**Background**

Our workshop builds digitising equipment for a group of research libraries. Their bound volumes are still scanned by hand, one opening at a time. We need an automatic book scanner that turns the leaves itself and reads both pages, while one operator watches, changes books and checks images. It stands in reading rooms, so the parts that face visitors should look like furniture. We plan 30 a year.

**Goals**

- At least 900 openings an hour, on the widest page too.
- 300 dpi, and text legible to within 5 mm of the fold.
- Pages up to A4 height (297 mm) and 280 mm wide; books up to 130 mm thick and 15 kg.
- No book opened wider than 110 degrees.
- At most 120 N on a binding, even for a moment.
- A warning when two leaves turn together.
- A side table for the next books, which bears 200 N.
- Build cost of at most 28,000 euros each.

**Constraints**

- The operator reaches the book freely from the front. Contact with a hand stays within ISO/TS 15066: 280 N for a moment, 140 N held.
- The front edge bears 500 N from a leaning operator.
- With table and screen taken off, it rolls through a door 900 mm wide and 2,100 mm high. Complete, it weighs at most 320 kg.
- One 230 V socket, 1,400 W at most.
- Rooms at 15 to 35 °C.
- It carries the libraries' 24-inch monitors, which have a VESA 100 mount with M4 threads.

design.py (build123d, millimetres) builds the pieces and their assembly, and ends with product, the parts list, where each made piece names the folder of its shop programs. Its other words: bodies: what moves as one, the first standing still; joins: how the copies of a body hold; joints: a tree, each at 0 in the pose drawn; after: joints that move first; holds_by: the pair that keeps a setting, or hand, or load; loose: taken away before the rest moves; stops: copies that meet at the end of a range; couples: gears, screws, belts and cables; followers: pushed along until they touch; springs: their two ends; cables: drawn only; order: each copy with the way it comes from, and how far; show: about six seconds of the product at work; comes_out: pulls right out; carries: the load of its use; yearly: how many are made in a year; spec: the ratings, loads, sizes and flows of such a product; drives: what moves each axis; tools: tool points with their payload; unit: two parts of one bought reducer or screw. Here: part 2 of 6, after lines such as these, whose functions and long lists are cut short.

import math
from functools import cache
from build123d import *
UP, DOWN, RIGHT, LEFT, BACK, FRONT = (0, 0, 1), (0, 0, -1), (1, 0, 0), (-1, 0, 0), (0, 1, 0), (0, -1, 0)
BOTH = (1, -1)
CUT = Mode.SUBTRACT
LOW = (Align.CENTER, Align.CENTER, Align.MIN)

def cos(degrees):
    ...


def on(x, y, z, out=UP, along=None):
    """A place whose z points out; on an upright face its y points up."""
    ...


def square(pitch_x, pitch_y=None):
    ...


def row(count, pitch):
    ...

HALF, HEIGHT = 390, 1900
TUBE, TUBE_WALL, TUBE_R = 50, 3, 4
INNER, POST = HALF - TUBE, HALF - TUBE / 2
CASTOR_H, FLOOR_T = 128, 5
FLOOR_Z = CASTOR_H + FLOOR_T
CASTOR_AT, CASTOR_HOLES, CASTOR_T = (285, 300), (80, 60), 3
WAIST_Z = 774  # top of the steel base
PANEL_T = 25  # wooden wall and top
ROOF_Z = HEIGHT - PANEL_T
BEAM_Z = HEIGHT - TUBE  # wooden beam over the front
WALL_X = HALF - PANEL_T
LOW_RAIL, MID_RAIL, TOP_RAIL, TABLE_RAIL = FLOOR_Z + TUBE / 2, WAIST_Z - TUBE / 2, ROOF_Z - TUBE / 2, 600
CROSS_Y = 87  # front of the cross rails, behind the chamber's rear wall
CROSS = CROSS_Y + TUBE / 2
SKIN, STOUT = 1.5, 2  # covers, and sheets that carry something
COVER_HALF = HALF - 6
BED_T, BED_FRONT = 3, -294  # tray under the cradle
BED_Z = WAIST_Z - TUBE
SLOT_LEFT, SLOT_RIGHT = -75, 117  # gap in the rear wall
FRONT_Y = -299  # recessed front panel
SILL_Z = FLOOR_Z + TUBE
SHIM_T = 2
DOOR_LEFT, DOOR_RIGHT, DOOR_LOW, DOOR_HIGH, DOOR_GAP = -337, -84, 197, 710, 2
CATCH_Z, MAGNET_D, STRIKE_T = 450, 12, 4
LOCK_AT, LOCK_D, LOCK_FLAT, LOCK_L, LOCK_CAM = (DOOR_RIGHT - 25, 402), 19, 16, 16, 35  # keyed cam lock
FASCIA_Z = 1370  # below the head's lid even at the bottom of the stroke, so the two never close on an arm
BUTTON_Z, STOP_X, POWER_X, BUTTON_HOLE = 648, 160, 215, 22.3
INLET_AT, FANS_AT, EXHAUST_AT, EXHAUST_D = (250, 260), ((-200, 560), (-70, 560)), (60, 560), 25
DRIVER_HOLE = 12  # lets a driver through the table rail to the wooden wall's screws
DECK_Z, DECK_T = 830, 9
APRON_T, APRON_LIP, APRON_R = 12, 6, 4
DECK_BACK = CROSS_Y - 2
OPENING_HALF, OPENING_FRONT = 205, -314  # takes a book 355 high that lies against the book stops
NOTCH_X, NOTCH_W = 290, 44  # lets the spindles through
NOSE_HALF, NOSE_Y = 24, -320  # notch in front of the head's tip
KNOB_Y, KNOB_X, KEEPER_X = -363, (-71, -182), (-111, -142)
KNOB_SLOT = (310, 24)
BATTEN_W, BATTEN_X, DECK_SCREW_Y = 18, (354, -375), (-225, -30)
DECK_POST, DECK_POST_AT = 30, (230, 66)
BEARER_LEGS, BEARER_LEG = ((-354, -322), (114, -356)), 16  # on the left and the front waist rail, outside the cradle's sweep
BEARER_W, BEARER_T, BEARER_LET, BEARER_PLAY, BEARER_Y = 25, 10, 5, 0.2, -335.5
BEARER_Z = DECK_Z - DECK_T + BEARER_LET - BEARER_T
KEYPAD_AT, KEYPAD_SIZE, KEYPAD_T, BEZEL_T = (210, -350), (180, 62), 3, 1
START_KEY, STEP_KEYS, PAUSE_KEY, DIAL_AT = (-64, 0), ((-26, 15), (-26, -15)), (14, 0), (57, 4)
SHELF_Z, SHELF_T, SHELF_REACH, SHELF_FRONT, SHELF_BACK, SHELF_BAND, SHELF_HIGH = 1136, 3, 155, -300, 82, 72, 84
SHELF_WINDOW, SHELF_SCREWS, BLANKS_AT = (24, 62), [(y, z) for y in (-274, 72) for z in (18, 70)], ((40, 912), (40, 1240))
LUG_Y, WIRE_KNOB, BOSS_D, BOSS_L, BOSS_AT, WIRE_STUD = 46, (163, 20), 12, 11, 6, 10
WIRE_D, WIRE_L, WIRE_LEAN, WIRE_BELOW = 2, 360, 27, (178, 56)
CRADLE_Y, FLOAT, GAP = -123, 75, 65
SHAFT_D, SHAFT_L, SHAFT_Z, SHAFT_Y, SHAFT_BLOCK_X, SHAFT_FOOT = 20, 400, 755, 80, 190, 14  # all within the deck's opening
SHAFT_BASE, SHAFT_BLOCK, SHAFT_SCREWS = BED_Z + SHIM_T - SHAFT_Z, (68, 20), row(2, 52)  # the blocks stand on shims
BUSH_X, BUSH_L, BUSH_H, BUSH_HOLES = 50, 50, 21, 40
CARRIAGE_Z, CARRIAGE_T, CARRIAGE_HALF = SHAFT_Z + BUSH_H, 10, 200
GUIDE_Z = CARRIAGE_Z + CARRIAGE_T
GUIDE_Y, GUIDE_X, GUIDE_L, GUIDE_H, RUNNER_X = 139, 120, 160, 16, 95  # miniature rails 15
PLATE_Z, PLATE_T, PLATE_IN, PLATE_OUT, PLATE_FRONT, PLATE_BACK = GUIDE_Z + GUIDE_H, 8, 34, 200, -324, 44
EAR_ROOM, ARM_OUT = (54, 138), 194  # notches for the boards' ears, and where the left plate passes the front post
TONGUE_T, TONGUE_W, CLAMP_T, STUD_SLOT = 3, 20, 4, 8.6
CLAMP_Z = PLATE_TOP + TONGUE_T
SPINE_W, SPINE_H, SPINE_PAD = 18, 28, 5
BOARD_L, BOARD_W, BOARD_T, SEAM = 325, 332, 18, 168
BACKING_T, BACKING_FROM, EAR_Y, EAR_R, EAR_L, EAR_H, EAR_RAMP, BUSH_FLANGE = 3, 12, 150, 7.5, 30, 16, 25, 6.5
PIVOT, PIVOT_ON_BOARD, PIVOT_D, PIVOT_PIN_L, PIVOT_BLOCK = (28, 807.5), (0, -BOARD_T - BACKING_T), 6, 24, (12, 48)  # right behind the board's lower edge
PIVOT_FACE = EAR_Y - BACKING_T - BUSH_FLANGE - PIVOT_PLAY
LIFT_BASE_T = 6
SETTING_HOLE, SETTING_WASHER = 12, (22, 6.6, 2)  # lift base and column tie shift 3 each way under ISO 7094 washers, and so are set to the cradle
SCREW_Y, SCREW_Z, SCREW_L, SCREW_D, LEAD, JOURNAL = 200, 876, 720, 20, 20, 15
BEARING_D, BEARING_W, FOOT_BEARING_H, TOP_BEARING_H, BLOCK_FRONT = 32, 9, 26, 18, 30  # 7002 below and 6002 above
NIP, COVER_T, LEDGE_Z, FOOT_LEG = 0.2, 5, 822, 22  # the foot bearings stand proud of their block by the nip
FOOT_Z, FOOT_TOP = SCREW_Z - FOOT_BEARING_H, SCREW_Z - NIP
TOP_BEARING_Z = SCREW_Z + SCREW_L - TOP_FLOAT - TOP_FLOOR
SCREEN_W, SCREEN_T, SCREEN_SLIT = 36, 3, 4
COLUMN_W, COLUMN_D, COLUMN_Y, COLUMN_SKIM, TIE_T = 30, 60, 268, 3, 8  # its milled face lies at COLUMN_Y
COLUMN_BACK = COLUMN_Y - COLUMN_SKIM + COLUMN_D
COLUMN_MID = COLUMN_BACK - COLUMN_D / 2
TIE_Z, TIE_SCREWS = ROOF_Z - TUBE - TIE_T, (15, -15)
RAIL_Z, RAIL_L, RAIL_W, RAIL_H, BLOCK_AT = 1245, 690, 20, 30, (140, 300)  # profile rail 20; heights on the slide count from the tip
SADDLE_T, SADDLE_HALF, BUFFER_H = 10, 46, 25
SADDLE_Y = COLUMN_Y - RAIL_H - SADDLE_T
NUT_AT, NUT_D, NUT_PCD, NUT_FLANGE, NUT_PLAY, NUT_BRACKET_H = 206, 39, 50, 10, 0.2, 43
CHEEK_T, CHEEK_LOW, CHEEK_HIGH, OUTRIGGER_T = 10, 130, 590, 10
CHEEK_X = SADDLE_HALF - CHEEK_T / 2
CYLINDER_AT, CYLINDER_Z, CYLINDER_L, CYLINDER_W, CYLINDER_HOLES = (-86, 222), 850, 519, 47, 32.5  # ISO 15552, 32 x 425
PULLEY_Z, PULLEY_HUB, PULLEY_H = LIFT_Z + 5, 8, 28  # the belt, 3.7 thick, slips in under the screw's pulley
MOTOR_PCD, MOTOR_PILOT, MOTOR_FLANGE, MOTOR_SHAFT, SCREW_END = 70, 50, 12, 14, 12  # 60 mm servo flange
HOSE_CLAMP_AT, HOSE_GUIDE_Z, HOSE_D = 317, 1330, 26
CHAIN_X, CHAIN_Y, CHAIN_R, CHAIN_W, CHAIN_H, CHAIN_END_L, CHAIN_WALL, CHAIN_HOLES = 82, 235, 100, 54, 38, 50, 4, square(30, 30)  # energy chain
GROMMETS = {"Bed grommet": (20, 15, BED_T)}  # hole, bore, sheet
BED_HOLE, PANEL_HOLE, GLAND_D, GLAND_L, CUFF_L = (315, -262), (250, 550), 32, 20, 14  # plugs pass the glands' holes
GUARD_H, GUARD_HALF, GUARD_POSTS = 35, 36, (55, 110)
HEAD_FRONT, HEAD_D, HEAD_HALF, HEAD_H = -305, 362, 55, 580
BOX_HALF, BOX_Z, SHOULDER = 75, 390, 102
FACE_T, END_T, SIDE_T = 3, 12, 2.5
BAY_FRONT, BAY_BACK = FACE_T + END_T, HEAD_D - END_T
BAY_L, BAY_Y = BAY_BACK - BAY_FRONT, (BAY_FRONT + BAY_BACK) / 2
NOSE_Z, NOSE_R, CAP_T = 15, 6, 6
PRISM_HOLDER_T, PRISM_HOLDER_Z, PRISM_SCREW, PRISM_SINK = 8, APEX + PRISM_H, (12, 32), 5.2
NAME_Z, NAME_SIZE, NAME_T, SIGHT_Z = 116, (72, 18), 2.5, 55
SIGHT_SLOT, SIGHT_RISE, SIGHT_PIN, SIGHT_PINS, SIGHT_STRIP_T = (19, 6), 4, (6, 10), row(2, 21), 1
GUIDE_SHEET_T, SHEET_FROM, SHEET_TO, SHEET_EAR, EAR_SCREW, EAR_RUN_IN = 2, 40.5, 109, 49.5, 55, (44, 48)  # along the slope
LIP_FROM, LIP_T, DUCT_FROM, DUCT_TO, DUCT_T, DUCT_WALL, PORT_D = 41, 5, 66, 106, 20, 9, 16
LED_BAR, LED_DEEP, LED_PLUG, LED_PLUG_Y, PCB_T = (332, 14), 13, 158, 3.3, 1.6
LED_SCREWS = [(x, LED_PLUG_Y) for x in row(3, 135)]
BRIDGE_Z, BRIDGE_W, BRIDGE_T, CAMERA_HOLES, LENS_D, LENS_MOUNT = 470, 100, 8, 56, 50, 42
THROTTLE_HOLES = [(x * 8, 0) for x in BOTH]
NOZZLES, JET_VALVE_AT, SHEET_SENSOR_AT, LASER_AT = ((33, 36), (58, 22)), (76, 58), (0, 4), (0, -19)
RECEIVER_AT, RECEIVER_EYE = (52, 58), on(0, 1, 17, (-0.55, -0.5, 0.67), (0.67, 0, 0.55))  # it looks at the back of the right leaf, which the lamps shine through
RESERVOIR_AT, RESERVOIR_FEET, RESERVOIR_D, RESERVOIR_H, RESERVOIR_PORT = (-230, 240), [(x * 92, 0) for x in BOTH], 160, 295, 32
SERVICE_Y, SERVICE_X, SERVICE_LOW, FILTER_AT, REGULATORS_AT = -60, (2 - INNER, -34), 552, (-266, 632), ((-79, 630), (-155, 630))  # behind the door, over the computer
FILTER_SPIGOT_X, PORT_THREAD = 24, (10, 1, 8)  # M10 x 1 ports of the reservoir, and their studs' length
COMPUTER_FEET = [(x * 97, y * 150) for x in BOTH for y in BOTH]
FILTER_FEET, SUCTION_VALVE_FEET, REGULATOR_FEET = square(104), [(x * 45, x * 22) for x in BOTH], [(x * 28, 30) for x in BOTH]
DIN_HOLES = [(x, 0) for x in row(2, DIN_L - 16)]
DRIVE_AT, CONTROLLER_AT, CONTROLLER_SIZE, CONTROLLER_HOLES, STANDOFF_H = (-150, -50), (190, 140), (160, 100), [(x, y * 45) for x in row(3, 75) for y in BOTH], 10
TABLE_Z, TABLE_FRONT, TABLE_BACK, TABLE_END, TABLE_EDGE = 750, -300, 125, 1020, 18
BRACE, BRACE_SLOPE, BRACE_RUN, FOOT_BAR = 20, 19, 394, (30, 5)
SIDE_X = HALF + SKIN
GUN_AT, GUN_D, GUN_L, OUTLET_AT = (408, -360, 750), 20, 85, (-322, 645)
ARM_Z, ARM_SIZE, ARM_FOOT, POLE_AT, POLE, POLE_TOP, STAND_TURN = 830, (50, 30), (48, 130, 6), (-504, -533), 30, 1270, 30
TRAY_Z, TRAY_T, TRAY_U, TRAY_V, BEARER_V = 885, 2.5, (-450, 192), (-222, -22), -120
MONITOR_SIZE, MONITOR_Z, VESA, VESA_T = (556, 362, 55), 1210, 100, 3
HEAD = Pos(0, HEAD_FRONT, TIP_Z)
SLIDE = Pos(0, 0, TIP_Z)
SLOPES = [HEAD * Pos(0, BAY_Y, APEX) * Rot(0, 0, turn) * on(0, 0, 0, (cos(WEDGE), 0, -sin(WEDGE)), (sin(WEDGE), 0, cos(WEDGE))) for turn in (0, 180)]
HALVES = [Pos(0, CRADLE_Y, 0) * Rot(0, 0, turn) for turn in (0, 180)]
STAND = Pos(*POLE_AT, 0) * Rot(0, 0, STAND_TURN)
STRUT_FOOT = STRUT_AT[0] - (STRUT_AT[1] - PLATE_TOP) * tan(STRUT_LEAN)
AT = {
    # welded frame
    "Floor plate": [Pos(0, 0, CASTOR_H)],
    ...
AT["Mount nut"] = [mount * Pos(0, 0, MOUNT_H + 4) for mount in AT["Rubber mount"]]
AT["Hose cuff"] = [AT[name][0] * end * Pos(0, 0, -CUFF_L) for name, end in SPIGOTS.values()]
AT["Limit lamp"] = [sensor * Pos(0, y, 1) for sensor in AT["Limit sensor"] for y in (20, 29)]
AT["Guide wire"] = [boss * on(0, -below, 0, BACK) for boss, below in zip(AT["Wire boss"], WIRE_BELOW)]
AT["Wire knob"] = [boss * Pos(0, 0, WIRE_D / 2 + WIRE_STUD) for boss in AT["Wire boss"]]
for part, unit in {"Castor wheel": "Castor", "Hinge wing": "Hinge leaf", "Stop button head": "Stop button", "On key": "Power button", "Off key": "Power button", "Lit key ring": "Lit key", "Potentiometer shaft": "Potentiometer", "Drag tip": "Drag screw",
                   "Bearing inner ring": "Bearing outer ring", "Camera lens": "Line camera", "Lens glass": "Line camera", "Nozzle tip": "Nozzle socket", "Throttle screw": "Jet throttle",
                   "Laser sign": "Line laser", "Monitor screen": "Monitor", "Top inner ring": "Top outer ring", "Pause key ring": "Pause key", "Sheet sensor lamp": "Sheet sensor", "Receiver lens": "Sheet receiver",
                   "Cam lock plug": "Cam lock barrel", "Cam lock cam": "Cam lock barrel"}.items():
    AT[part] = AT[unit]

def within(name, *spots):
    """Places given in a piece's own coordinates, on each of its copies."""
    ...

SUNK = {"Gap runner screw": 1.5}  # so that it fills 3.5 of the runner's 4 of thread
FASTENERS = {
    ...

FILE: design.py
    "Shaft block screw": ("ISO4762 M6x30", within("Shaft block", *[on(x, SHAFT_BASE + SHAFT_FOOT, SHAFT_BLOCK[1] / 2, BACK) for x in SHAFT_SCREWS])),
    "Shaft set screw": ("ISO4026 M6x8", within("Shaft block", on(0, SHAFT_D / 2 + 8, 10, BACK))),
    "Bush screw": ("ISO10642 M6x20", within("Ball bush", *[on(x, y, -CARRIAGE_T, DOWN) for x, y in square(BUSH_HOLES)])),
    "Gap rail screw": ("ISO4762 M3x14", within("Gap rail", *[Pos(x, 0, 5.5) for x in row(4, 40)])),
    "Gap runner screw": ("ISO10642 M3x10", within("Gap runner", *[Pos(x, y, GUIDE_H + PLATE_T - SUNK["Gap runner screw"]) for x, y in square(20, 25)])),
    "Anvil screw": ("ISO10642 M5x25", within("Anvil", *[on(x * 36, 0, -CARRIAGE_T, DOWN) for x in BOTH])),
    "Spine screw": ("WOOD 4x30", [on(0, CRADLE_Y + y, CARRIAGE_Z, DOWN) for y in row(3, 120)]),
    "Tongue screw": ("ISO10642 M4x10", [on(x, PLATE_FRONT + 8, CLAMP_Z) for x in (62, 80)]),
    "Pivot block screw": ("ISO4762 M4x20", [half * on(PLATE_IN - PIVOT_BLOCK[0], y * (PIVOT_FACE - z), PLATE_Z + PLATE_T / 2, LEFT) for half in HALVES for y in BOTH for z in (24, 38)]),
    "Strut screw": ("ISO10642 M5x20", [half * on(STRUT_FOOT + x, 0, PLATE_Z, DOWN) for half in HALVES for x in (-2, 10)]),
    "Spindle set screw": ("ISO4026 M3x4", within("Spindle knob", on(0, -8, 6, FRONT))),
    "Backing screw": ("WOOD 4x16", within("Backing plate", *[Pos(s, y, BACKING_T) for s in (66, 92) for y in row(2, 220 if s < 80 else 90)])),
    "Frame screw": ("ISO7380 M4x10", within("Backing plate", *[Pos(s, y * 125, BACKING_T) for s in (122, 154) for y in BOTH])),
    "Upper board screw": ("WOOD 3x16", within("Upper board", *[on(s, y, -BOARD_T, DOWN) for s in (18, 112) for y in row(3, 130)])),
    "Lift base screw": ("ISO4762 M6x25", within("Base washer", Pos(0, 0, SETTING_WASHER[2]))),
    "Column foot screw": ("ISO4762 M8x25", within("Column", *[on(0, y * 20, -LIFT_BASE_T, DOWN) for y in BOTH])),
    "Column top screw": ("ISO4762 M8x25", [on(0, COLUMN_MID + y, TIE_Z + TIE_T) for y in TIE_SCREWS]),
    "Tie screw": ("ISO4762 M6x25", within("Tie washer", Pos(0, 0, SETTING_WASHER[2]))),
    "Lift rail screw": ("ISO4762 M5x20", within("Lift rail", *[Pos(x, 0, 9) for x in row(12, 60)])),
    "Lift runner screw": ("ISO10642 M5x16", within("Lift runner", *[Pos(x, y, RAIL_H + SADDLE_T) for x, y in square(36, 32)])),
    "Nut bracket screw": ("ISO4762 M6x25", [SLIDE * on(x * 27, SADDLE_Y + SADDLE_T, NUT_AT + 26, BACK) for x in BOTH]),
    "Foot bearing screw": ("ISO4762 M6x70", [on(x * 8, COLUMN_BACK, z, BACK) for x in BOTH for z in (LEDGE_Z + 10, SCREW_Z - 10)]),
    "Top bearing screw": ("ISO4762 M5x70", [on(x * 8, COLUMN_BACK, TOP_BEARING_Z + TOP_BEARING_H / 2, BACK) for x in BOTH]),
    "Bearing cover screw": ("ISO4762 M4x14", within("Bearing cover", *[Pos(x, y, COVER_T) for x, y in square(48, 32)])),
    "Screen screw": ("ISO7380 M4x10", within("Screw screen", *[Pos(way * x, z - FOOT_Z, SCREEN_T) for x, z in ((20, FOOT_Z + 7), (11, TOP_BEARING_Z + TOP_BEARING_H / 2)) for way in BOTH])),
    "Motor screw": ("ISO4762 M5x25", within("Servo motor", *[on(x, y, -MOTOR_FLANGE, DOWN) for x, y in square(MOTOR_PCD * cos(45))])),
    "Motor set screw": ("ISO4026 M4x6", within("Motor pulley", on(MOTOR_SHAFT / 2 - 0.5 + 6, 0, PULLEY_HUB / 2, RIGHT))),
    "Pulley set screw": ("ISO4026 M4x8", within("Screw pulley", on(SCREW_END / 2 - 0.5 + 8, 0, PULLEY_HUB / 2, RIGHT))),
    "Cylinder screw": ("ISO4762 M6x90", within("Cylinder foot", *[on(x, y, -LIFT_BASE_T, DOWN) for x, y in square(CYLINDER_HOLES)])),
    "Guard screw": ("ISO7380 M4x8", within("Guard post", Pos(0, 0, GUARD_H + STOUT))),
    "Shield screw": ("ISO7380 M4x8", within("Belt shield", *[Pos(x, GUARD_HALF + 12, STOUT) for x in (42, 185)])),
    "Distributor screw": ("ISO4762 M3x25", within("Head distributor", *[Pos(0, y * 12, 16) for y in BOTH])),
    "Outrigger screw": ("ISO4762 M5x20", [SLIDE * on(-CHEEK_X, y, CHEEK_HIGH + OUTRIGGER_T) for y in (180, 214)]),
    "Cheek rear screw": ("ISO4762 M5x25", [SLIDE * on(x * CHEEK_X, SADDLE_Y + SADDLE_T, z, BACK) for x in BOTH for z in (145, 200, 270, 330)]),
    "Cheek front screw": ("ISO4762 M5x25", [HEAD * on(x * CHEEK_X, BAY_BACK, z, FRONT) for x in BOTH for z in (160, 330, 520)]),
    "Hose clamp screw": ("ISO7380 M4x10", within("Hose clamp", *[on(-STOUT, 0, z, LEFT) for z in (22, 48)])),
    "Hose guide screw": ("ISO7380 M5x12", within("Hose guide", *[on(STOUT, y * 15, 20, RIGHT) for y in BOTH])),
    "Chain screw": ("ISO7380 M4x6", within("Chain end", *[on(x, y, -STOUT, DOWN) for x, y in CHAIN_HOLES])),
    "Face screw": ("ISO10642 M3x12", [HEAD * on(s * x, 0, z, FRONT) for s in BOTH for x, z in ((45, 123), (45, 278), (65, 405), (65, 545))]),
    "Tip screw": ("ISO10642 M3x6", [HEAD * on(0, 0, NOSE_Z, FRONT)]),
    "Name screw": ("ISO10642 M3x16", within("Name plate", *[Pos(x * 29, -2.5, NAME_T) for x in BOTH])),
    "Sight screw": ("ISO4762 M2.5x10", [HEAD * on(0, FACE_T - SIGHT_STRIP_T, SIGHT_Z - 2, FRONT)]),
    "Side screw": ("ISO10642 M3x10", within("Head side", *[on(x, y, z, RIGHT) for x, z in ((HEAD_HALF, 110), (HEAD_HALF, 265), (BOX_HALF, 420), (BOX_HALF, 560)) for y in row(2, BAY_L + END_T)])),
    "Lid screw": ("ISO10642 M3x10", within("Head lid", *[Pos(x, y, SIDE_T) for x, y in square(80, BAY_L + END_T)])),
    "Prism screw": ("ISO4762 M2.5x12", within("Prism holder", *[on(x * PRISM_SCREW[0], PRISM_SCREW[1], PRISM_HOLDER_T / 2, FRONT) for x in BOTH])),
    "Duct screw": ("ISO10642 M3x20", within("Suction duct", *[on(s, y * (BAY_L / 2 + END_T), -DUCT_T / 2, (0, y, 0)) for s in (DUCT_FROM + DUCT_WALL / 2, DUCT_TO - DUCT_WALL / 2) for y in BOTH])),
    "Guide screw": ("ISO10642 M3x6", [slope * Pos(s, y) for slope in SLOPES for s in (DUCT_FROM + DUCT_WALL / 2, DUCT_TO - DUCT_WALL / 2) for y in row(4, 100)]),
    "Guide ear screw": ("ISO10642 M3x8", [slope * Pos(EAR_SCREW, y) for slope in SLOPES for y in row(2, BAY_L + END_T)]),
    "LED screw": ("ISO4762 M2.5x6", within("LED bar", *[Pos(x, y, PCB_T) for x, y in LED_SCREWS])),
    "Bridge screw": ("ISO10642 M4x20", within("Camera bridge", *[on(x * 28, y * (BAY_L / 2 + END_T), BRIDGE_T / 2, (0, y, 0)) for x in BOTH for y in BOTH])),
    "Camera screw": ("ISO4762 M4x14", within("Line camera", *[on(x, y, -BRIDGE_T, DOWN) for x, y in square(CAMERA_HOLES)])),
    "Manifold screw": ("ISO4762 M4x45", within("Nozzle bracket", *[on(x, z, 0, DOWN) for x, z in ((-28, 100), (28, 100), (0, 55))])),
    "Fitting screw": ("ISO4762 M3x10", within("Nozzle bracket", *[on(at[0] + x, at[1] + y, 0, DOWN) for at, holes in ((JET_VALVE_AT, THROTTLE_HOLES), (SHEET_SENSOR_AT, ((0, -4), (0, 4))), (RECEIVER_AT, ((0, -4), (0, 4))), (LASER_AT, ((-4, 0), (4, 0)))) for x, y in holes])),
    "Computer screw": ("ISO4762 M5x8", within("Computer", *[Pos(x, y, 2) for x, y in COMPUTER_FEET])),
    "Filter screw": ("ISO4762 M4x8", within("Dust filter", *[Pos(x, y, 3) for x, y in FILTER_FEET])),
    "Suction valve screw": ("ISO4762 M5x8", within("Suction valve", *[Pos(x, y, 3) for x, y in SUCTION_VALVE_FEET])),
    "Reservoir screw": ("ISO4762 M6x10", within("Air reservoir", *[Pos(x, y, 3) for x, y in RESERVOIR_FEET])),
    "Gear plate screw": ("ISO7380 M5x12", [on(INNER - STOUT, y, z, LEFT) for y in (-240, 290) for z in (LOW_RAIL, TABLE_RAIL)]),
    "Top hat screw": ("ISO7380 M4x6", within("Top hat rail", *[Pos(x, y, 1) for x, y in DIN_HOLES])),
    "Drive screw": ("ISO4762 M4x8", within("Servo drive", *[Pos(0, y * 84, 3) for y in BOTH])),
    "Board screw": ("ISO7045 M3x6", within("Standoff", Pos(0, 0, STANDOFF_H + PCB_T))),
    "Valve screw": ("ISO4762 M4x25", within("Jet valve", *[Pos(x * 9, 0, 18) for x in BOTH])),
    "Regulator screw": ("ISO4762 M4x8", within("Regulator", *[Pos(x, y, 3) for x, y in REGULATOR_FEET])),
    "Table screw": ("ISO7380 M5x16", [on(SIDE_X + STOUT, (TABLE_FRONT + TABLE_BACK) / 2 + y, TABLE_Z + 13, RIGHT) for y in row(7, 60)]),
    "Table foot screw": ("ISO7380 M6x20", within("Table foot bar", *[Pos(x, 0, FOOT_BAR[1]) for x in row(2, 310)])),
    "Gun holder screw": ("ISO7380 M4x12", [on(SIDE_X + STOUT, GUN_AT[1] + y, GUN_AT[2] - 20, RIGHT) for y in (-10, 8)]),
    "Arm screw": ("ISO4762 M6x20", within("Arm foot", *[Pos(x, y, ARM_FOOT[2]) for x, y in square(24, 104)])),
    "Tray screw": ("ISO10642 M3x12", [STAND * Pos(u, BEARER_V, TRAY_Z) for u in (-380, -220, -60, 70)]),
    "Monitor screw": ("ISO4762 M4x10", within("Monitor plate", *[on(x, y, 0, DOWN) for x, y in square(VESA)])),
}
# Dowels and pins stand on their place.
DOWEL_D, DOWEL_L, PIN_D, PIN_L = 8, 30, 5, 16
COLUMN_PIN_X = 8  # a round pin locates the column on the lift base, and a diamond pin clocks it
DIAMOND_D, DIAMOND_H, DIAMOND_LAND, DIAMOND_FLAT = 4.96, 6, 1, 30  # the diamond's head, the width of its two lands, and the angle of its flats
DIAMOND_SHANK, DIAMOND_GRIP = 4, 0.02  # p6 in H7
PINS = {
    "Post dowel": [on(HALF - PANEL_T / 2, -INNER - DOWEL_L / 2, z, BACK) for z in (850, 1150, 1450, 1750)],
    "Wall dowel": [on(HALF - PANEL_T / 2, y, ROOF_Z - DOWEL_L / 2 - 2) for y in row(3, 260)],
    "Beam dowel": [on(x, -INNER - DOWEL_L / 2, HEIGHT - PANEL_T / 2, BACK) for x in row(4, 200)],
    "Corner dowel": [on(POST + x * 11, -POST, BEAM_Z - DOWEL_L / 2) for x in BOTH],
    "Column pin": within("Column", Pos(COLUMN_PIN_X, 0, -LIFT_BASE_T)),
    "Diamond pin": within("Column", Pos(-COLUMN_PIN_X, 0, -LIFT_BASE_T)),
    "Cheek pin": [SLIDE * on(x * CHEEK_X, SADDLE_Y - PIN_L / 2, 172, BACK) for x in BOTH],
    "Block pin": [on(0, COLUMN_Y - PIN_L / 2, z, BACK) for z in (FOOT_Z, TOP_BEARING_Z + TOP_BEARING_H / 2)],
    "Sight pin": [HEAD * on(x, 0, SIGHT_Z, BACK) for x in SIGHT_PINS],
    "Pivot pin": [half * on(PIVOT[0], y * (EAR_Y + 1), PIVOT[1], (0, -y, 0)) for half in HALVES for y in BOTH],
}
PIN_SIZE = {**{name: (DOWEL_D, DOWEL_L) if "dowel" in name else (PIN_D, PIN_L) for name in PINS}, "Pivot pin": (PIVOT_D, PIVOT_PIN_L), "Sight pin": SIGHT_PIN,
            "Diamond pin": (PIN_D, LIFT_BASE_T + DIAMOND_H)}
AT.update({name: places for name, (_, places) in FASTENERS.items()})
AT.update(PINS)
AT["Shelf nut"] = within("Left shelf screw", on(0, 0, -SHELF_T - STOUT, DOWN)) + within("Blanking screw", on(0, 0, -STOUT, DOWN))
AT["Gear plate nut"] = [on(INNER, place.position.Y, place.position.Z, RIGHT) for name in ("Top hat screw", "Drive screw", "Valve screw") for place in AT[name]]
AT["Service panel nut"] = [on(place.position.X, SERVICE_Y + STOUT, place.position.Z, BACK) for name in ("Filter screw", "Regulator screw") for place in AT[name]]
AT["Standoff nut"] = within("Standoff", on(0, 0, -STOUT, DOWN))
AT["Inlet nut"] = within("Inlet screw", on(0, 0, -3 - SKIN, DOWN))
AT["Motor nut"] = within("Motor screw", on(0, 0, -MOTOR_FLANGE - LIFT_BASE_T, DOWN))
# Tube walls and thin plates take countersunk rivet nuts
RIVET_NUT = {3: (7.5, 5, 8), 4: (9, 6, 9), 5: (10, 7, 10), 6: (12, 9, 12), 8: (14, 11, 16)}  # head, hole, and length once set
GRIPS = {  # what each screw clamps above its rivet nut
    3: {"Tray screw": TRAY_T},
    4: {"Gun holder screw": SKIN + STOUT},
    5: {**dict.fromkeys(("Left base screw", "Right base screw", "Rear base screw", "Rear hood screw", "Chamber wall screw", "Fascia screw"), SKIN),
        **dict.fromkeys(("Front panel screw", "Left wall screw", "Gear plate screw"), STOUT), "Panel top screw": STOUT + SHIM_T, "Deck screw": DECK_Z - WAIST_Z, "Table screw": SKIN + STOUT},
    6: {"Top screw": PANEL_T, "Lift base screw": LIFT_BASE_T + SETTING_WASHER[2], "Tie screw": TIE_T + SETTING_WASHER[2], "Table foot screw": SKIN + FOOT_BAR[1], "Arm screw": STOUT + ARM_FOOT[2],
        "Shaft block screw": SHAFT_FOOT + SHIM_T, "Rubber mount": 0},
    8: {"Castor screw": CASTOR_T},
}
RIVET_NUTS = {f"Rivet nut M{d}": d for d in GRIPS}
AT.update({name: [place for screw, grip in GRIPS[d].items() for place in within(screw, Pos(0, 0, -grip))] for name, d in RIVET_NUTS.items()})
# The standard parts with a stud of their own, for the holes that take them.
STUDS = {"Rubber mount": (6, 18), "Standoff": (3, 6), "Guard post": (4, 6), "End buffer": (6, 10), "Gap knob": (8, 28), "Wire knob": (5, WIRE_STUD), "Keeper screw": (6, 11), "Nozzle socket": (8, 9),
         "Spring hanger": (5, 9.5), "Landing stop": (5, 9.5)}

# ---------------------------------------------------------------- features

PITCH = {2.5: 0.45, 3: 0.5, 4: 0.7, 5: 0.8, 6: 1, 8: 1.25, 10: 1.5}
CLEARANCE = {2.5: 2.9, 3: 3.4, 4: 4.5, 4.2: 4.5, 4.8: 5.5, 5: 5.5, 6: 6.6, 8: 9}
CLINCH = {3: (4.2, 6.3, 1.5), 4: (5.4, 7.9, 2), 5: (6.4, 8.7, 2)}  # shank, body and height of a self-clinching nut
POINT = 0.3  # height of a drill's point for each millimetre across


def screw_size(name):
    """Standard, diameter and length of a fastener."""
    if name in STUDS:
        return "stud", *STUDS[name]
    kind, size = FASTENERS[name][0].split()
    return kind, *map(float, size.lstrip("M").split("x"))


def block(x0, x1, y0, y1, z0, z1, mode=Mode.ADD):
    with Locations(((x0 + x1) / 2, (y0 + y1) / 2, (z0 + z1) / 2)):
        Box(abs(x1 - x0), abs(y1 - y0), abs(z1 - z0), mode=mode)


def rod(d, z0, z1, *places, mode=Mode.ADD):
    with Locations(*places or [(0, 0)]), Locations((0, 0, min(z0, z1))):
        Cylinder(d / 2, abs(z1 - z0), align=LOW, mode=mode)


def contour(*corners):
    """A flat outline through corners (x, y) or, rounded, (x, y, radius)."""
    with BuildSketch() as sketch:
        Polygon(*[corner[:2] for corner in corners], align=None)
        for x, y, *radius in corners:
            if radius:
                fillet(sketch.vertices().sort_by_distance((x, y, 0))[0], radius[0])
    return sketch.sketch


def oblong(x0, x1, y0, y1, radius=0):
    return contour(*[(x, y, radius) if radius else (x, y) for x, y in ((x0, y0), (x1, y0), (x1, y1), (x0, y1))])


def mirrored(*corners):
    """The corners of an outline's right half, and those of its left half after them."""
    return [*corners, *[(-x, *rest) for x, *rest in corners[::-1]]]


def prism(outline, z0, z1, plane=Plane.XY, mode=Mode.ADD):
    """Extrudes an outline from z0 to z1 above a plane."""
    with BuildSketch(plane.offset(z0)) as sketch:
        add(outline)
    extrude(sketch.sketch, amount=z1 - z0, mode=mode)


def turned(*profile, mode=Mode.ADD):
    """Revolves a profile of (radius, z) about z."""
    with BuildSketch(Plane.XZ) as sketch:
        add(contour(*profile))
    revolve(sketch.sketch, Axis.Z, mode=mode)


def bore(d, z0, z1):
    """A seat, with a lead-in at its upper end."""
    turned((0, z0), (d / 2, z0), (d / 2, z1 - 0.5), (d / 2 + 0.5, z1), (0, z1), mode=CUT)


def flange(side, at, start, end, high, t, rise=1):
    """Bends a flange up (or down) from a flat that lies between z = 0 and t. Its outer face is at `at`; the flat ends 2 t short of that."""
    out, up = Vector(side), Vector(0, 0, rise)
    along = Vector(abs(out.Y), abs(out.X), 0)
    root = Vector(abs(out.X), abs(out.Y), 0) * at - out * 2 * t + along * start + Vector(0, 0, t * (rise > 0))
    with BuildSketch(Plane(root, x_dir=out, z_dir=out.cross(up))) as section:
        with Locations((0, t)):
            Circle(2 * t)
            Circle(t, mode=CUT)
            Rectangle(2 * t, 2 * t, align=(Align.MIN, Align.MAX), mode=Mode.INTERSECT)
        with Locations((t, t)):
            Rectangle(t, high - 2 * t, align=Align.MIN)
    extrude(section.sketch, amount=end - start, dir=along)


@cache
def hole_shape(how, name):
    """The room that a fastener needs in a piece."""
    with BuildPart() as hole:
        if how == "pinned":
            d, length = PIN_SIZE[name]
            turned((0, -1.5 - POINT * d), (d / 2, -1.5), (d / 2, length + 1.5), (0, length + 1.5 + POINT * d))
            return hole.part
        if how == "riveted":
            head, d, length = RIVET_NUT[RIVET_NUTS[name]]
            turned((0, 0), (head / 2, 0), (d / 2, (d - head) / 2), (d / 2, -length), (0, -length))
            return hole.part
        kind, d, length = screw_size(name)
        if how == "clear" and kind in ("ISO10642", "WOOD"):
            head, wide = d * (2.24 if kind == "ISO10642" else 2) / 2, CLEARANCE[d] / 2
            sunk = SUNK.get(name, 0)
            turned((0, sunk), (head + sunk, sunk), (wide, wide - head), (wide, -length), (0, -length))
        elif how == "clear":
            rod(CLEARANCE[d], 0, -length)
        elif how == "tapped":
            rod(d, 2 * (kind == "ISO4026") * d, -length - (1.5 if kind == "ISO4026" else 7))
        elif how == "blind":
            thread, core = length + 1.5 * PITCH[d] + 0.1, round(d - PITCH[d], 1)
            floor = thread + 1.5 * PITCH[d] + 0.1
            turned((0, 0), (d / 2, 0), (d / 2, -thread), (core / 2, -thread), (core / 2, -floor), (0, -floor - POINT * core))
        else:
            pilot = round(0.72 * d, 1)
            turned((0, 0), (pilot / 2, 0), (pilot / 2, -length), (0, -length - POINT * pilot))
    return hole.part


def holes(part, name, **kinds):
    """Cuts the holes for named fasteners into a piece: clear, tapped (through), blind (tapped), pilot (in wood), pinned or riveted."""
    box = part.part.bounding_box()
    low, high = box.min - Vector(0.01, 0.01, 0.01), box.max + Vector(0.01, 0.01, 0.01)
    for how, fasteners in kinds.items():
        for fastener in fasteners:
            shape, spots = hole_shape(how, fastener), {}
            reach = shape.bounding_box()
            for spot in [place.inverse() * spot for place in AT[name] for spot in AT[fastener]]:
                a, b = ((spot * Pos(0, 0, z)).position for z in (reach.min.Z, reach.max.Z))
                if all(min(p, q) < top and max(p, q) > bottom for p, q, bottom, top in zip(a, b, low, high)):
                    spots[tuple(round(v, 2) + 0 for v in a)] = spot
            if spots:
                with Locations(*spots.values()):
                    add(shape, mode=CUT)


def seen_from(name, other):
    """The places of another piece's copies in this piece's own coordinates."""
    return [AT[name][0].inverse() * place for place in AT[other]]


def tube(width, height, wall, radius, length):
    """Rectangular steel tube along z."""
    with BuildSketch() as section:
        RectangleRounded(width, height, radius)
        RectangleRounded(width - 2 * wall, height - 2 * wall, radius - wall, mode=CUT)
    extrude(section.sketch, amount=length)


# ---------------------------------------------------------------- frame: steel tube, MIG welded

FRAME_TUBES = {
    **dict.fromkeys(("Left front post", "Left rear post", "Right rear post"), ROOF_Z - FLOOR_Z), "Right front post": WAIST_Z - FLOOR_Z,
    **dict.fromkeys(("Front foot rail", "Right foot rail", "Front waist rail", "Rear waist rail", "Left waist rail", "Right waist rail", "Lower cross rail", "Table rail", "Left top rail", "Rear top rail"), 2 * INNER),
    "Upper cross rail": INNER + WALL_X - 1, "Short top rail": INNER - CROSS_Y - TUBE,
}


def frame_tube(name):
    with BuildPart() as part:
        tube(TUBE, TUBE, TUBE_WALL, TUBE_R, FRAME_TUBES[name])
        holes(part, name, riveted=RIVET_NUTS, clear=["Wall foot screw"])
    return part.part


def make_left_front_post():
    return frame_tube("Left front post")


def make_right_front_post():
    return frame_tube("Right front post")


def make_left_rear_post():
    return frame_tube("Left rear post")


def make_right_rear_post():
    return frame_tube("Right rear post")


def make_front_foot_rail():
    return frame_tube("Front foot rail")


def make_right_foot_rail():
    return frame_tube("Right foot rail")

def make_plain_foot_rail():
    with BuildPart() as part:
        tube(TUBE, TUBE, TUBE_WALL, TUBE_R, 2 * INNER)
        rod(3.5, 0, TUBE, on(0, 0, INNER, BACK), mode=CUT)
    return part.part


def make_front_waist_rail():
    return frame_tube("Front waist rail")


def make_rear_waist_rail():
    return frame_tube("Rear waist rail")


def make_left_waist_rail():
    return frame_tube("Left waist rail")


def make_right_waist_rail():
    return frame_tube("Right waist rail")


def make_lower_cross_rail():
    return frame_tube("Lower cross rail")


def make_table_rail():
    with BuildPart() as part:
        add(frame_tube("Table rail"))
        rod(DRIVER_HOLE, 0, BED_Z - TABLE_RAIL + TUBE, *seen_from("Table rail", "Wall foot screw"), mode=CUT)
    return part.part


def make_left_top_rail():
    return frame_tube("Left top rail")


def make_rear_top_rail():
    return frame_tube("Rear top rail")


def make_upper_cross_rail():
    return frame_tube("Upper cross rail")


def make_short_top_rail():
    return frame_tube("Short top rail")


def make_floor_plate():
    with BuildPart() as part:
        with BuildSketch():
            RectangleRounded(2 * HALF, 2 * HALF, TUBE_R)
            with Locations((-30, 250)), GridLocations(22, 1, 8, 1):  # cooling air comes in here
                SlotOverall(130, 10, rotation=90, mode=CUT)
        extrude(amount=FLOOR_T)
        holes(part, "Floor plate", tapped=["Computer screw", "Suction valve screw"], riveted=RIVET_NUTS)
    return part.part


def make_bed():
    """Carries the cradle's shafts and keeps book dust out of the base."""
    with BuildPart() as part:
        prism(oblong(-POST, POST, BED_FRONT + 2 * BED_T, CROSS), 0, BED_T)
        flange(FRONT, BED_FRONT, 2 - INNER, INNER - 2, 30, BED_T)
        rod(GROMMETS["Bed grommet"][0], 0, BED_T, BED_HOLE, mode=CUT)  # keypad cable
        holes(part, "Bed", riveted=["Rivet nut M6"], clear=["Deck post screw"])
    return part.part


def make_service_panel():
    # Hangs under the bed and holds the dust filter and both regulators at the door
    t, (left, right), top = STOUT, SERVICE_X, BED_Z - BED_T
    with BuildPart() as part:
        prism(oblong(left, right - 2 * t, SERVICE_LOW, top - 2 * t), 0, t)
        flange(BACK, top, left, right - 3 * t, 30, t, -1)
        flange(RIGHT, right, SERVICE_LOW, top - 3 * t, 30, t, -1)
        rod(HOSE_D + 8, 0, t, *[(FILTER_AT[0] + x * FILTER_SPIGOT_X, FILTER_AT[1]) for x in BOTH], mode=CUT)
        rod(CLINCH[4][0], 0, -t, *seen_from("Service panel", "Service panel nut"), mode=CUT)
    return part.part


def make_door_jamb():
    with BuildPart() as part:
        prism(oblong(1 - TUBE / 2, DOOR_LEFT - DOOR_GAP + POST - 1, 0, BED_Z - SILL_Z), 0, STOUT)
        holes(part, "Door jamb", clear=["Hinge screw"])
    return part.part


# ---------------------------------------------------------------- covers

def make_front_panel():
    """Set back behind the front posts; its flanges close the recess."""
    high, right, deep = BED_Z - SHIM_T - SILL_Z, INNER - 2, FRONT_Y + STOUT + POST + 14
    with BuildPart() as part:
        prism(oblong(DOOR_LEFT, right - 2 * STOUT, 2 * STOUT, high - 2 * STOUT), 0, STOUT)
        block(-HALF, DOOR_RIGHT + DOOR_GAP, DOOR_LOW - DOOR_GAP - SILL_Z, DOOR_HIGH + DOOR_GAP - SILL_Z, 0, STOUT, CUT)
        flange(FRONT, 0, DOOR_LEFT, right - 3 * STOUT, deep, STOUT)
        flange(BACK, high, DOOR_LEFT, right - 3 * STOUT, deep, STOUT)
        flange(RIGHT, right, 3 * STOUT, high - 3 * STOUT, FRONT_Y + STOUT + INNER, STOUT)
        rod(BUTTON_HOLE, 0, STOUT, *[(x, BUTTON_Z - SILL_Z) for x in (STOP_X, POWER_X)], mode=CUT)  # IEC 60947-5-1 panel holes
        holes(part, "Front panel", clear=["Front panel screw", "Panel top screw"])
    return part.part


def make_panel_shim():
    slot = CLEARANCE[5] / 2
    with BuildPart() as part:
        prism(oblong(-12, 12, -14, 14, 2), 0, SHIM_T)
        prism(oblong(-slot, slot, -slot, 20, slot - 0.5), 0, SHIM_T, mode=CUT)
    return part.part


def lock_section(play=0.0):
    with BuildSketch() as sketch:
        Circle((LOCK_D + play) / 2)
        Rectangle(LOCK_FLAT + play, 2 * LOCK_D, mode=Mode.INTERSECT)
    return sketch.sketch


def make_door():
    wide, high = DOOR_RIGHT - DOOR_LEFT, DOOR_HIGH - DOOR_LOW
    with BuildPart() as part:
        prism(oblong(0, wide, 2 * STOUT, high - 2 * STOUT), 0, STOUT)
        flange(FRONT, 0, 26, wide - 10, 16, STOUT, -1)
        flange(BACK, high, 26, wide - 10, 16, STOUT, -1)
        prism(Pos(LOCK_AT[0] - DOOR_LEFT, LOCK_AT[1] - DOOR_LOW) * lock_section(0.2), 0, STOUT, mode=CUT)  # the cam lock's 19 x 16 hole
        holes(part, "Door", clear=["Hinge screw"])
    return part.part


def make_door_strike():
    # Spot welded behind the front panel; the door shuts on it, and the lock's cam turns in behind it
    low, edge = LOCK_AT[1] - CATCH_Z - 16, DOOR_GAP + 0.5
    with BuildPart() as part:
        prism(contour((-24, -20, 3), (edge, -20, 3), (edge, low, 3), (26, low, 3), (26, 20, 3), (-24, 20, 3)), 0, STRIKE_T)
        rod(MAGNET_D + 0.2, 0, STRIKE_T, *seen_from("Door strike", "Door magnet"), mode=CUT)
    return part.part


def flat_cover(name, low, high, t, **kinds):
    with BuildPart() as part:
        prism(oblong(-COVER_HALF, COVER_HALF, low, high, 3), 0, t)
        holes(part, name, **kinds)
    return part.part


def vents(x, y, columns, rows):
    with BuildSketch() as sketch:
        with Locations((x, y)), GridLocations(70, 14, columns, rows):
            SlotOverall(58, 6)
    extrude(sketch.sketch, amount=SKIN, mode=CUT)


def make_left_base_panel():
    with BuildPart() as part:
        add(flat_cover("Left base panel", 2, MID_RAIL - FLOOR_Z - 1, SKIN, clear=["Left base screw"]))
        vents(0, 150, 4, 6)
        rod(GLAND_D + 0.4, 0, SKIN, PANEL_HOLE, mode=CUT)  # gland for the monitor's leads
    return part.part


def make_right_base_panel():
    with BuildPart() as part:
        add(flat_cover("Right base panel", 2, WAIST_Z - FLOOR_Z - 2, SKIN, clear=["Right base screw", "Table screw", "Table foot screw", "Gun holder screw"]))
        rod(12.4, 0, SKIN, (OUTLET_AT[0], OUTLET_AT[1] - FLOOR_Z), mode=CUT)
    return part.part


def make_rear_base_panel():
    with BuildPart() as part:
        add(flat_cover("Rear base panel", 2, MID_RAIL - FLOOR_Z - 1, SKIN, clear=["Rear base screw", "Fan screw", "Inlet screw"]))
        vents(-40, 150, 3, 6)
        with BuildSketch():
            with Locations((-INLET_AT[0], INLET_AT[1] - FLOOR_Z)):  # IEC 60320 C14 inlet with filter
                RectangleRounded(28, 48, 2)
            with Locations((-EXHAUST_AT[0], EXHAUST_AT[1] - FLOOR_Z)):
                Circle(EXHAUST_D / 2 + 0.2)
            with Locations(*[(-x, z - FLOOR_Z) for x, z in FANS_AT]):
                for y in row(9, 12):
                    with Locations((0, y)):
                        SlotOverall(round(2 * math.sqrt(56 ** 2 - y ** 2)), 7)
        extrude(amount=SKIN, mode=CUT)
    return part.part


def make_left_wall():
    with BuildPart() as part:
        add(flat_cover("Left wall", 1, ROOF_Z - MID_RAIL - 2, STOUT, clear=["Left wall screw", "Arm screw"]))
        rod(CLINCH[5][0], 0, -STOUT, *seen_from("Left wall", "Shelf nut"), mode=CUT)
    return part.part


def make_rear_hood_panel():
    return flat_cover("Rear hood panel", 1, ROOF_Z - MID_RAIL - 2, SKIN, clear=["Rear hood screw"])


def chamber_wall(name, outer, slot):
    """Half of the chamber's rear wall, with a tab above and below on the cross rails."""
    way, high = math.copysign(1, outer), ROOF_Z - TUBE - WAIST_Z
    out, near, tab = outer - way * 2 * SKIN, slot + way * 2 * SKIN, way * (INNER - 4)
    with BuildPart() as part:
        prism(contour((near, -38), (tab, -38), (tab, 1), (out, 1), (out, high - 1), (tab, high - 1), (tab, high + 38), (near, high + 38)), 0, SKIN)
        flange((way, 0, 0), outer, 20, high - 12, 20, SKIN, -1)
        flange((-way, 0, 0), slot, 20, high - 12, 20, SKIN, -1)
        holes(part, name, clear=["Chamber wall screw"])
    return part.part


def make_left_chamber_wall():
    return chamber_wall("Left chamber wall", 1 - HALF, SLOT_LEFT)


def make_right_chamber_wall():
    return chamber_wall("Right chamber wall", WALL_X - 1, SLOT_RIGHT)


def make_fascia():
    # Closes the front above the operator's hands, and hides the head's lid over its whole stroke
    high = BEAM_Z - FASCIA_Z - 1
    with BuildPart() as part:
        prism(oblong(2 * SKIN - INNER, INNER - 2 * SKIN, 2 * SKIN, high), 0, SKIN)
        flange(LEFT, -INNER, 3 * SKIN, high, 38, SKIN, -1)
        flange(RIGHT, INNER, 3 * SKIN, high, 38, SKIN, -1)
        flange(FRONT, 0, 3 * SKIN - INNER, INNER - 3 * SKIN, 20, SKIN, -1)
        holes(part, "Fascia", clear=["Fascia screw", "Fascia wood screw"])
    return part.part


@cache
def shelf():
    """The curved side shelf as it hangs on the left wall, with the lug for its guide wire."""
    t, lug = SHELF_T, LUG_Y - 2 * SHELF_T
    with BuildPart() as part:
        prism(contour((2 * t, SHELF_FRONT), (SHELF_REACH, SHELF_FRONT, 90), (SHELF_REACH, lug), (SHELF_BAND, lug), (SHELF_BAND, SHELF_BACK, 4), (2 * t, SHELF_BACK)), 0, t)
        flange(LEFT, 0, SHELF_FRONT, SHELF_BACK, SHELF_HIGH, t)
        prism(oblong(-40, SHELF_BAND, SHELF_FRONT + 52, SHELF_WINDOW[0], 30), -1, SHELF_WINDOW[1], mode=CUT)
        flange(BACK, LUG_Y, SHELF_BAND + 2 * t, SHELF_REACH, 3 * t, t)
        prism(contour((SHELF_BAND + 2 * t, 3 * t), (WIRE_KNOB[0] + 16, 3 * t, 12), (WIRE_KNOB[0] + 16, 36, 12), (SHELF_BAND + 2 * t, 22, 6)), -LUG_Y, t - LUG_Y, Plane.XZ)
        rod(CLEARANCE[5], 0, t, on(WIRE_KNOB[0], LUG_Y, WIRE_KNOB[1], FRONT), mode=CUT)
        holes(part, "Left shelf", clear=["Left shelf screw"])
    return part.part


def make_left_shelf():
    return shelf()


def make_right_shelf():
    return mirror(shelf(), Plane.YZ)


def make_guide_wire():
    with BuildPart() as part:
        rod(WIRE_D, 0, WIRE_L)
    return part.part


def make_wire_boss():
    # Welded behind the lug; the knob's tip clamps the wire in its cross hole
    with BuildPart() as part:
        turned((2.5, BOSS_AT - BOSS_L), (BOSS_D / 2 - 0.5, BOSS_AT - BOSS_L), (BOSS_D / 2, BOSS_AT - BOSS_L + 0.5), (BOSS_D / 2, BOSS_AT), (2.5, BOSS_AT))
        rod(WIRE_D + 0.1, -BOSS_D, BOSS_D, on(0, 0, 0.05, BACK), mode=CUT)
    return part.part


# ---------------------------------------------------------------- woodwork: walnut, and walnut-veneered plywood

def make_wooden_wall():
    with BuildPart() as part:
        block(-INNER, INNER, 0, ROOF_Z - WAIST_Z, 0, PANEL_T)
        holes(part, "Wooden wall", pinned=["Post dowel", "Wall dowel"], pilot=["Wall foot screw", "Right shelf screw"])
    return part.part


def make_wooden_post():
    with BuildPart() as part:
        with BuildSketch():
            RectangleRounded(TUBE, TUBE, 2)
        extrude(amount=BEAM_Z - WAIST_Z)
        holes(part, "Wooden post", pinned=["Post dowel", "Corner dowel"], pilot=["Fascia wood screw"])
    return part.part


def make_wooden_top():
    with BuildPart() as part:
        prism(contour((-HALF, -INNER), (HALF, -INNER), (HALF, HALF, TUBE_R), (-HALF, HALF, TUBE_R)), 0, PANEL_T)
        holes(part, "Wooden top", pinned=["Beam dowel", "Wall dowel"], clear=["Top screw"])
    return part.part


def make_wooden_beam():
    # Lapped over the steel post on the left
    with BuildPart() as part:
        block(-HALF, HALF, -TUBE / 2, TUBE / 2, 0, TUBE)
        block(-HALF, -INNER + 0.5, -TUBE / 2, TUBE / 2, PANEL_T, TUBE, CUT)
        holes(part, "Wooden beam", pinned=["Beam dowel", "Corner dowel"])
    return part.part


def bearer_outline(play=0.0):
    """Straight behind the knobs' slot, and cranked to a leg at each end."""
    (left, left_y), (right, right_y) = BEARER_LEGS
    w, over, r = BEARER_W / 2 + play, BEARER_LEG / 2 + play, 6 + play
    middle = (left - over, left_y), (left + 20, left_y), (left + 50, BEARER_Y), (right - 64, BEARER_Y), (right - 14, right_y), (right + over, right_y)
    return contour(*[(x, y - w, r) for x, y in middle], *[(x, y + w, r) for x, y in middle[::-1]])


def make_deck_bearer():
    # Let into the deck, under the strip on which the operator leans; even alone it bears 500 N with 140 MPa, and stays clear of the cradle
    with BuildPart() as part:
        prism(bearer_outline(), 0, BEARER_T)
        holes(part, "Deck bearer", clear=["Bearer screw"])
    return part.part


def make_bearer_leg():
    with BuildPart() as part:
        Box(BEARER_LEG, BEARER_LEG, BEARER_Z - WAIST_Z, align=LOW)
        holes(part, "Bearer leg", pilot=["Bearer screw"])
    return part.part


def make_deck():
    near, far, r = CRADLE_Y - NOTCH_W / 2, CRADLE_Y + NOTCH_W / 2, 4.5
    opening = mirrored((NOSE_HALF, NOSE_Y, r), (NOSE_HALF, OPENING_FRONT), (OPENING_HALF, OPENING_FRONT, r), (OPENING_HALF, near, r), (NOTCH_X, near, r), (NOTCH_X, far, r), (OPENING_HALF, far, r), (OPENING_HALF, HALF))
    front, post = APRON_LIP - HALF, INNER - 0.5
    with BuildPart() as part:
        with BuildSketch():
            add(contour((-post, front), (post, front), (post, -post + 2, r), (WALL_X - 0.5, -post + 2), (WALL_X - 0.5, DECK_BACK), (0.5 - HALF, DECK_BACK), (0.5 - HALF, -post + 2), (-post, -post + 2, r)))
            add(contour(*opening), mode=CUT)
            with Locations((sum(KNOB_X) / 2, KNOB_Y)):
                SlotOverall(*KNOB_SLOT, mode=CUT)
            with Locations(KEYPAD_AT):
                RectangleRounded(150, 50, 8, mode=CUT)
        extrude(amount=DECK_T)
        prism(bearer_outline(BEARER_PLAY), 0, BEARER_LET, mode=CUT)
        holes(part, "Deck", clear=["Deck screw"], pilot=["Keypad screw"])
    return part.part


def make_apron():
    high = DECK_Z - WAIST_Z
    with BuildPart() as part:
        prism(contour((0, 0), (high - DECK_T, 0), (high - DECK_T, APRON_T - APRON_LIP), (high, APRON_T - APRON_LIP), (high, APRON_T, APRON_R), (0, APRON_T)), 0.5 - INNER, INNER - 0.5, Plane.YZ)
    return part.part


def make_batten():
    with BuildPart() as part:
        Box(BATTEN_W, DECK_Z - DECK_T - WAIST_Z, DECK_BACK + INNER - 4, align=LOW)
        holes(part, "Batten", clear=["Deck screw"])
    return part.part


def make_deck_post():
    # Stands on the bed, under the rear corner of the deck's opening
    with BuildPart() as part:
        Box(DECK_POST, DECK_POST, DECK_Z - DECK_T - BED_Z, align=LOW)
        holes(part, "Deck post", pilot=["Deck post screw"])
    return part.part


# ---------------------------------------------------------------- keypad

KEY_D, PAUSE_D, POT_D, POT_SHAFT = 12, 22, 10, 6


def make_keypad_plate():
    with BuildPart() as part:
        with BuildSketch():
            RectangleRounded(*KEYPAD_SIZE, 4)
            for spots, d in (((START_KEY, *STEP_KEYS), KEY_D), ((PAUSE_KEY,), PAUSE_D), ((DIAL_AT,), POT_D)):
                with Locations(*spots):
                    Circle(d / 2 + 0.15, mode=CUT)
        extrude(amount=KEYPAD_T)
        holes(part, "Keypad plate", clear=["Keypad screw"])
    return part.part


def bezel(outline, key):
    with BuildPart() as part:
        prism(outline, 0, BEZEL_T)
        rod(key + 0.3, 0, BEZEL_T, mode=CUT)
    return part.part


def make_start_bezel():
    return bezel(contour((-13, -22, 2), (26, 0, 2), (-13, 22, 2)), KEY_D)


def make_step_bezel():
    return bezel(contour((-17, -11, 2), (17, -11, 2), (0, 17, 2)), KEY_D)


def make_pause_bezel():
    return bezel(oblong(-18, 18, -18, 18, 3), PAUSE_D)


DIAL_D, DIAL_H = 26, 18


def make_dial():
    """Sets the air flow; hollowed over the potentiometer's nut."""
    with BuildPart() as part:
        turned((8, 0), (DIAL_D / 2, 0), (DIAL_D / 2, DIAL_H - 1), (DIAL_D / 2 - 1, DIAL_H), (0, DIAL_H), (0, 14 + POINT * POT_SHAFT), (POT_SHAFT / 2, 14), (POT_SHAFT / 2, 5), (8, 5))
        holes(part, "Dial", tapped=["Dial set screw"])
    return part.part


# ---------------------------------------------------------------- cradle

def make_shaft_block():
    half, wide, foot = SHAFT_BLOCK[0] / 2, SHAFT_BLOCK[1], SHAFT_BASE + SHAFT_FOOT
    with BuildPart() as part:
        prism(contour(*mirrored((half, SHAFT_BASE), (half, foot), (16, foot, 4.5), (16, 19, 4))), 0, wide)
        bore(SHAFT_D + 0.02, 0, wide)  # 20 H7
        holes(part, "Shaft block", clear=["Shaft block screw"], tapped=["Shaft set screw"])
    return part.part


def make_shaft_shim():
    # Picked so that the shafts lie level and the carriage's arm clears the front waist rail by 2
    slot = CLEARANCE[6] / 2
    with BuildPart() as part:
        with BuildSketch():
            RectangleRounded(*SHAFT_BLOCK, 2)
        extrude(amount=SHIM_T)
        for x in SHAFT_SCREWS:
            prism(oblong(x - slot, x + slot, -slot, SHAFT_BLOCK[1], slot - 0.5), 0, SHIM_T, mode=CUT)
    return part.part


SLEEVE_D, SLEEVE_BORE, SLEEVE_L = 30, SHAFT_D - 0.5, SHAFT_BLOCK_X - 10 - BUSH_X - BUSH_L / 2 - FLOAT


def make_stop_sleeve():
    with BuildPart() as part:
        rod(SLEEVE_D, 0, SLEEVE_L)
        rod(SLEEVE_BORE, 0, SLEEVE_L, mode=CUT)
    return part.part


def make_carriage_plate():
    deep, front, arm = GUIDE_Y + 22, KNOB_Y - TONGUE_W / 2 - CRADLE_Y, KNOB_X[0] + 16
    with BuildPart() as part:
        with BuildSketch():
            add(contour((CARRIAGE_HALF, -deep, 6), (CARRIAGE_HALF, deep, 6), (-CARRIAGE_HALF, deep, 6), (-CARRIAGE_HALF, front, 6), (arm, front, 6), (arm, -deep, 10)))
            with GridLocations(195, 1, 2, 1):
                RectangleRounded(145, 86, 12, mode=CUT)
        extrude(amount=CARRIAGE_T)
        holes(part, "Carriage plate", clear=["Bush screw", "Anvil screw", "Spine screw"], tapped=["Gap rail screw"])
    return part.part


CLAMP_L = KNOB_X[0] - KNOB_X[1] + 26


def make_anvil():
    # The gap knobs clamp both halves' tongues onto it
    with BuildPart() as part:
        Box(CLAMP_L, TONGUE_W, PLATE_Z - GUIDE_Z, align=LOW)
        holes(part, "Anvil", tapped=["Gap knob", "Keeper screw", "Anvil screw"])
    return part.part


def make_clamp_bar():
    with BuildPart() as part:
        prism(oblong(-CLAMP_L / 2, CLAMP_L / 2, -TONGUE_W / 2, TONGUE_W / 2, 3), 0, CLAMP_T)
        rod(STUD_SLOT, 0, CLAMP_T, *[(x - sum(KNOB_X) / 2, 0) for x in (*KNOB_X, *KEEPER_X)], mode=CUT)
    return part.part


def make_spine_bar():
    with BuildPart() as part:
        Box(SPINE_W, SPINE_H, BOARD_W, align=LOW)
        holes(part, "Spine bar", pilot=["Spine screw"])
    return part.part


def make_spine_pad():
    with BuildPart() as part:
        prism(oblong(1 - SPINE_W / 2, SPINE_W / 2 - 1, 20 - BOARD_W / 2, BOARD_W / 2 - 20, 2), 0, SPINE_PAD)
    return part.part


HALF_PLATE_HOLES = dict(clear=["Gap runner screw", "Strut screw"], blind=["Pivot block screw"])


def inner_edge(way):
    """The corners of a half plate's inner edge, from its front notch to its back."""
    x, y = EAR_ROOM
    return [(way * x, CRADLE_Y - y, 2), (way * PLATE_IN, CRADLE_Y - y, 2), (way * PLATE_IN, CRADLE_Y + y, 2), (way * x, CRADLE_Y + y, 2), (way * x, PLATE_BACK, 3)]


def stud_slot(x0, x1, y, t):
    """The knobs' studs meet its ends with the gap shut and wide open."""
    with BuildSketch() as slot:
        with Locations(((x0 + x1) / 2, y)):
            SlotOverall(x1 - x0 + 8.1, STUD_SLOT)
    extrude(slot.sketch, amount=t, mode=CUT)


def make_right_half_plate():
    with BuildPart() as part:
        prism(contour((PLATE_OUT, PLATE_BACK, 3), (PLATE_OUT, PLATE_FRONT, 3), (EAR_ROOM[0], PLATE_FRONT, 3), *inner_edge(1)), 0, PLATE_T)
        holes(part, "Right half plate", tapped=["Tongue screw"], **HALF_PLATE_HOLES)
    return part.part


def make_left_half_plate():
    # Runs on under the deck as the lower of the two tongues
    front, back, end = KNOB_Y - TONGUE_W / 2, KNOB_Y + TONGUE_W / 2 + 6, KNOB_X[0] + GAP + 14
    with BuildPart() as part:
        prism(contour((-PLATE_OUT, PLATE_BACK, 3), (-PLATE_OUT, PLATE_FRONT, 3), (-ARM_OUT, PLATE_FRONT - 8, 3), (-ARM_OUT, front, 3), (end, front, 3), (end, back, 3), (-EAR_ROOM[0], back, 6), *inner_edge(-1)), 0, PLATE_T)
        stud_slot(KNOB_X[1], KNOB_X[0] + GAP, KNOB_Y, PLATE_T)
        holes(part, "Left half plate", **HALF_PLATE_HOLES)
    return part.part


def make_tongue():
    # Reaches from the right half to the gap knobs
    w, end, knee, link = TONGUE_W / 2, KNOB_X[1] - GAP - 12, KNOB_X[0] + 32, PLATE_FRONT - KNOB_Y
    with BuildPart() as part:
        prism(contour((end, -w, 3), (knee, -w, 6), (knee, link, 8), (90, link, 3), (90, link + 16, 3), (knee - 34, link + 16, 8), (knee - 34, w, 6), (end, w, 3)), 0, TONGUE_T)
        stud_slot(KNOB_X[1] - GAP, KNOB_X[0], 0, TONGUE_T)
        holes(part, "Tongue", clear=["Tongue screw"])
    return part.part


def make_pivot_block():
    # Screwed to the half plate's inner edge; its pin carries the board
    side, length = PIVOT_BLOCK
    with BuildPart() as part:
        Box(side, side, length, align=LOW)
        holes(part, "Pivot block", pinned=["Pivot pin"], clear=["Pivot block screw"])
    return part.part


BUSH_D = 9
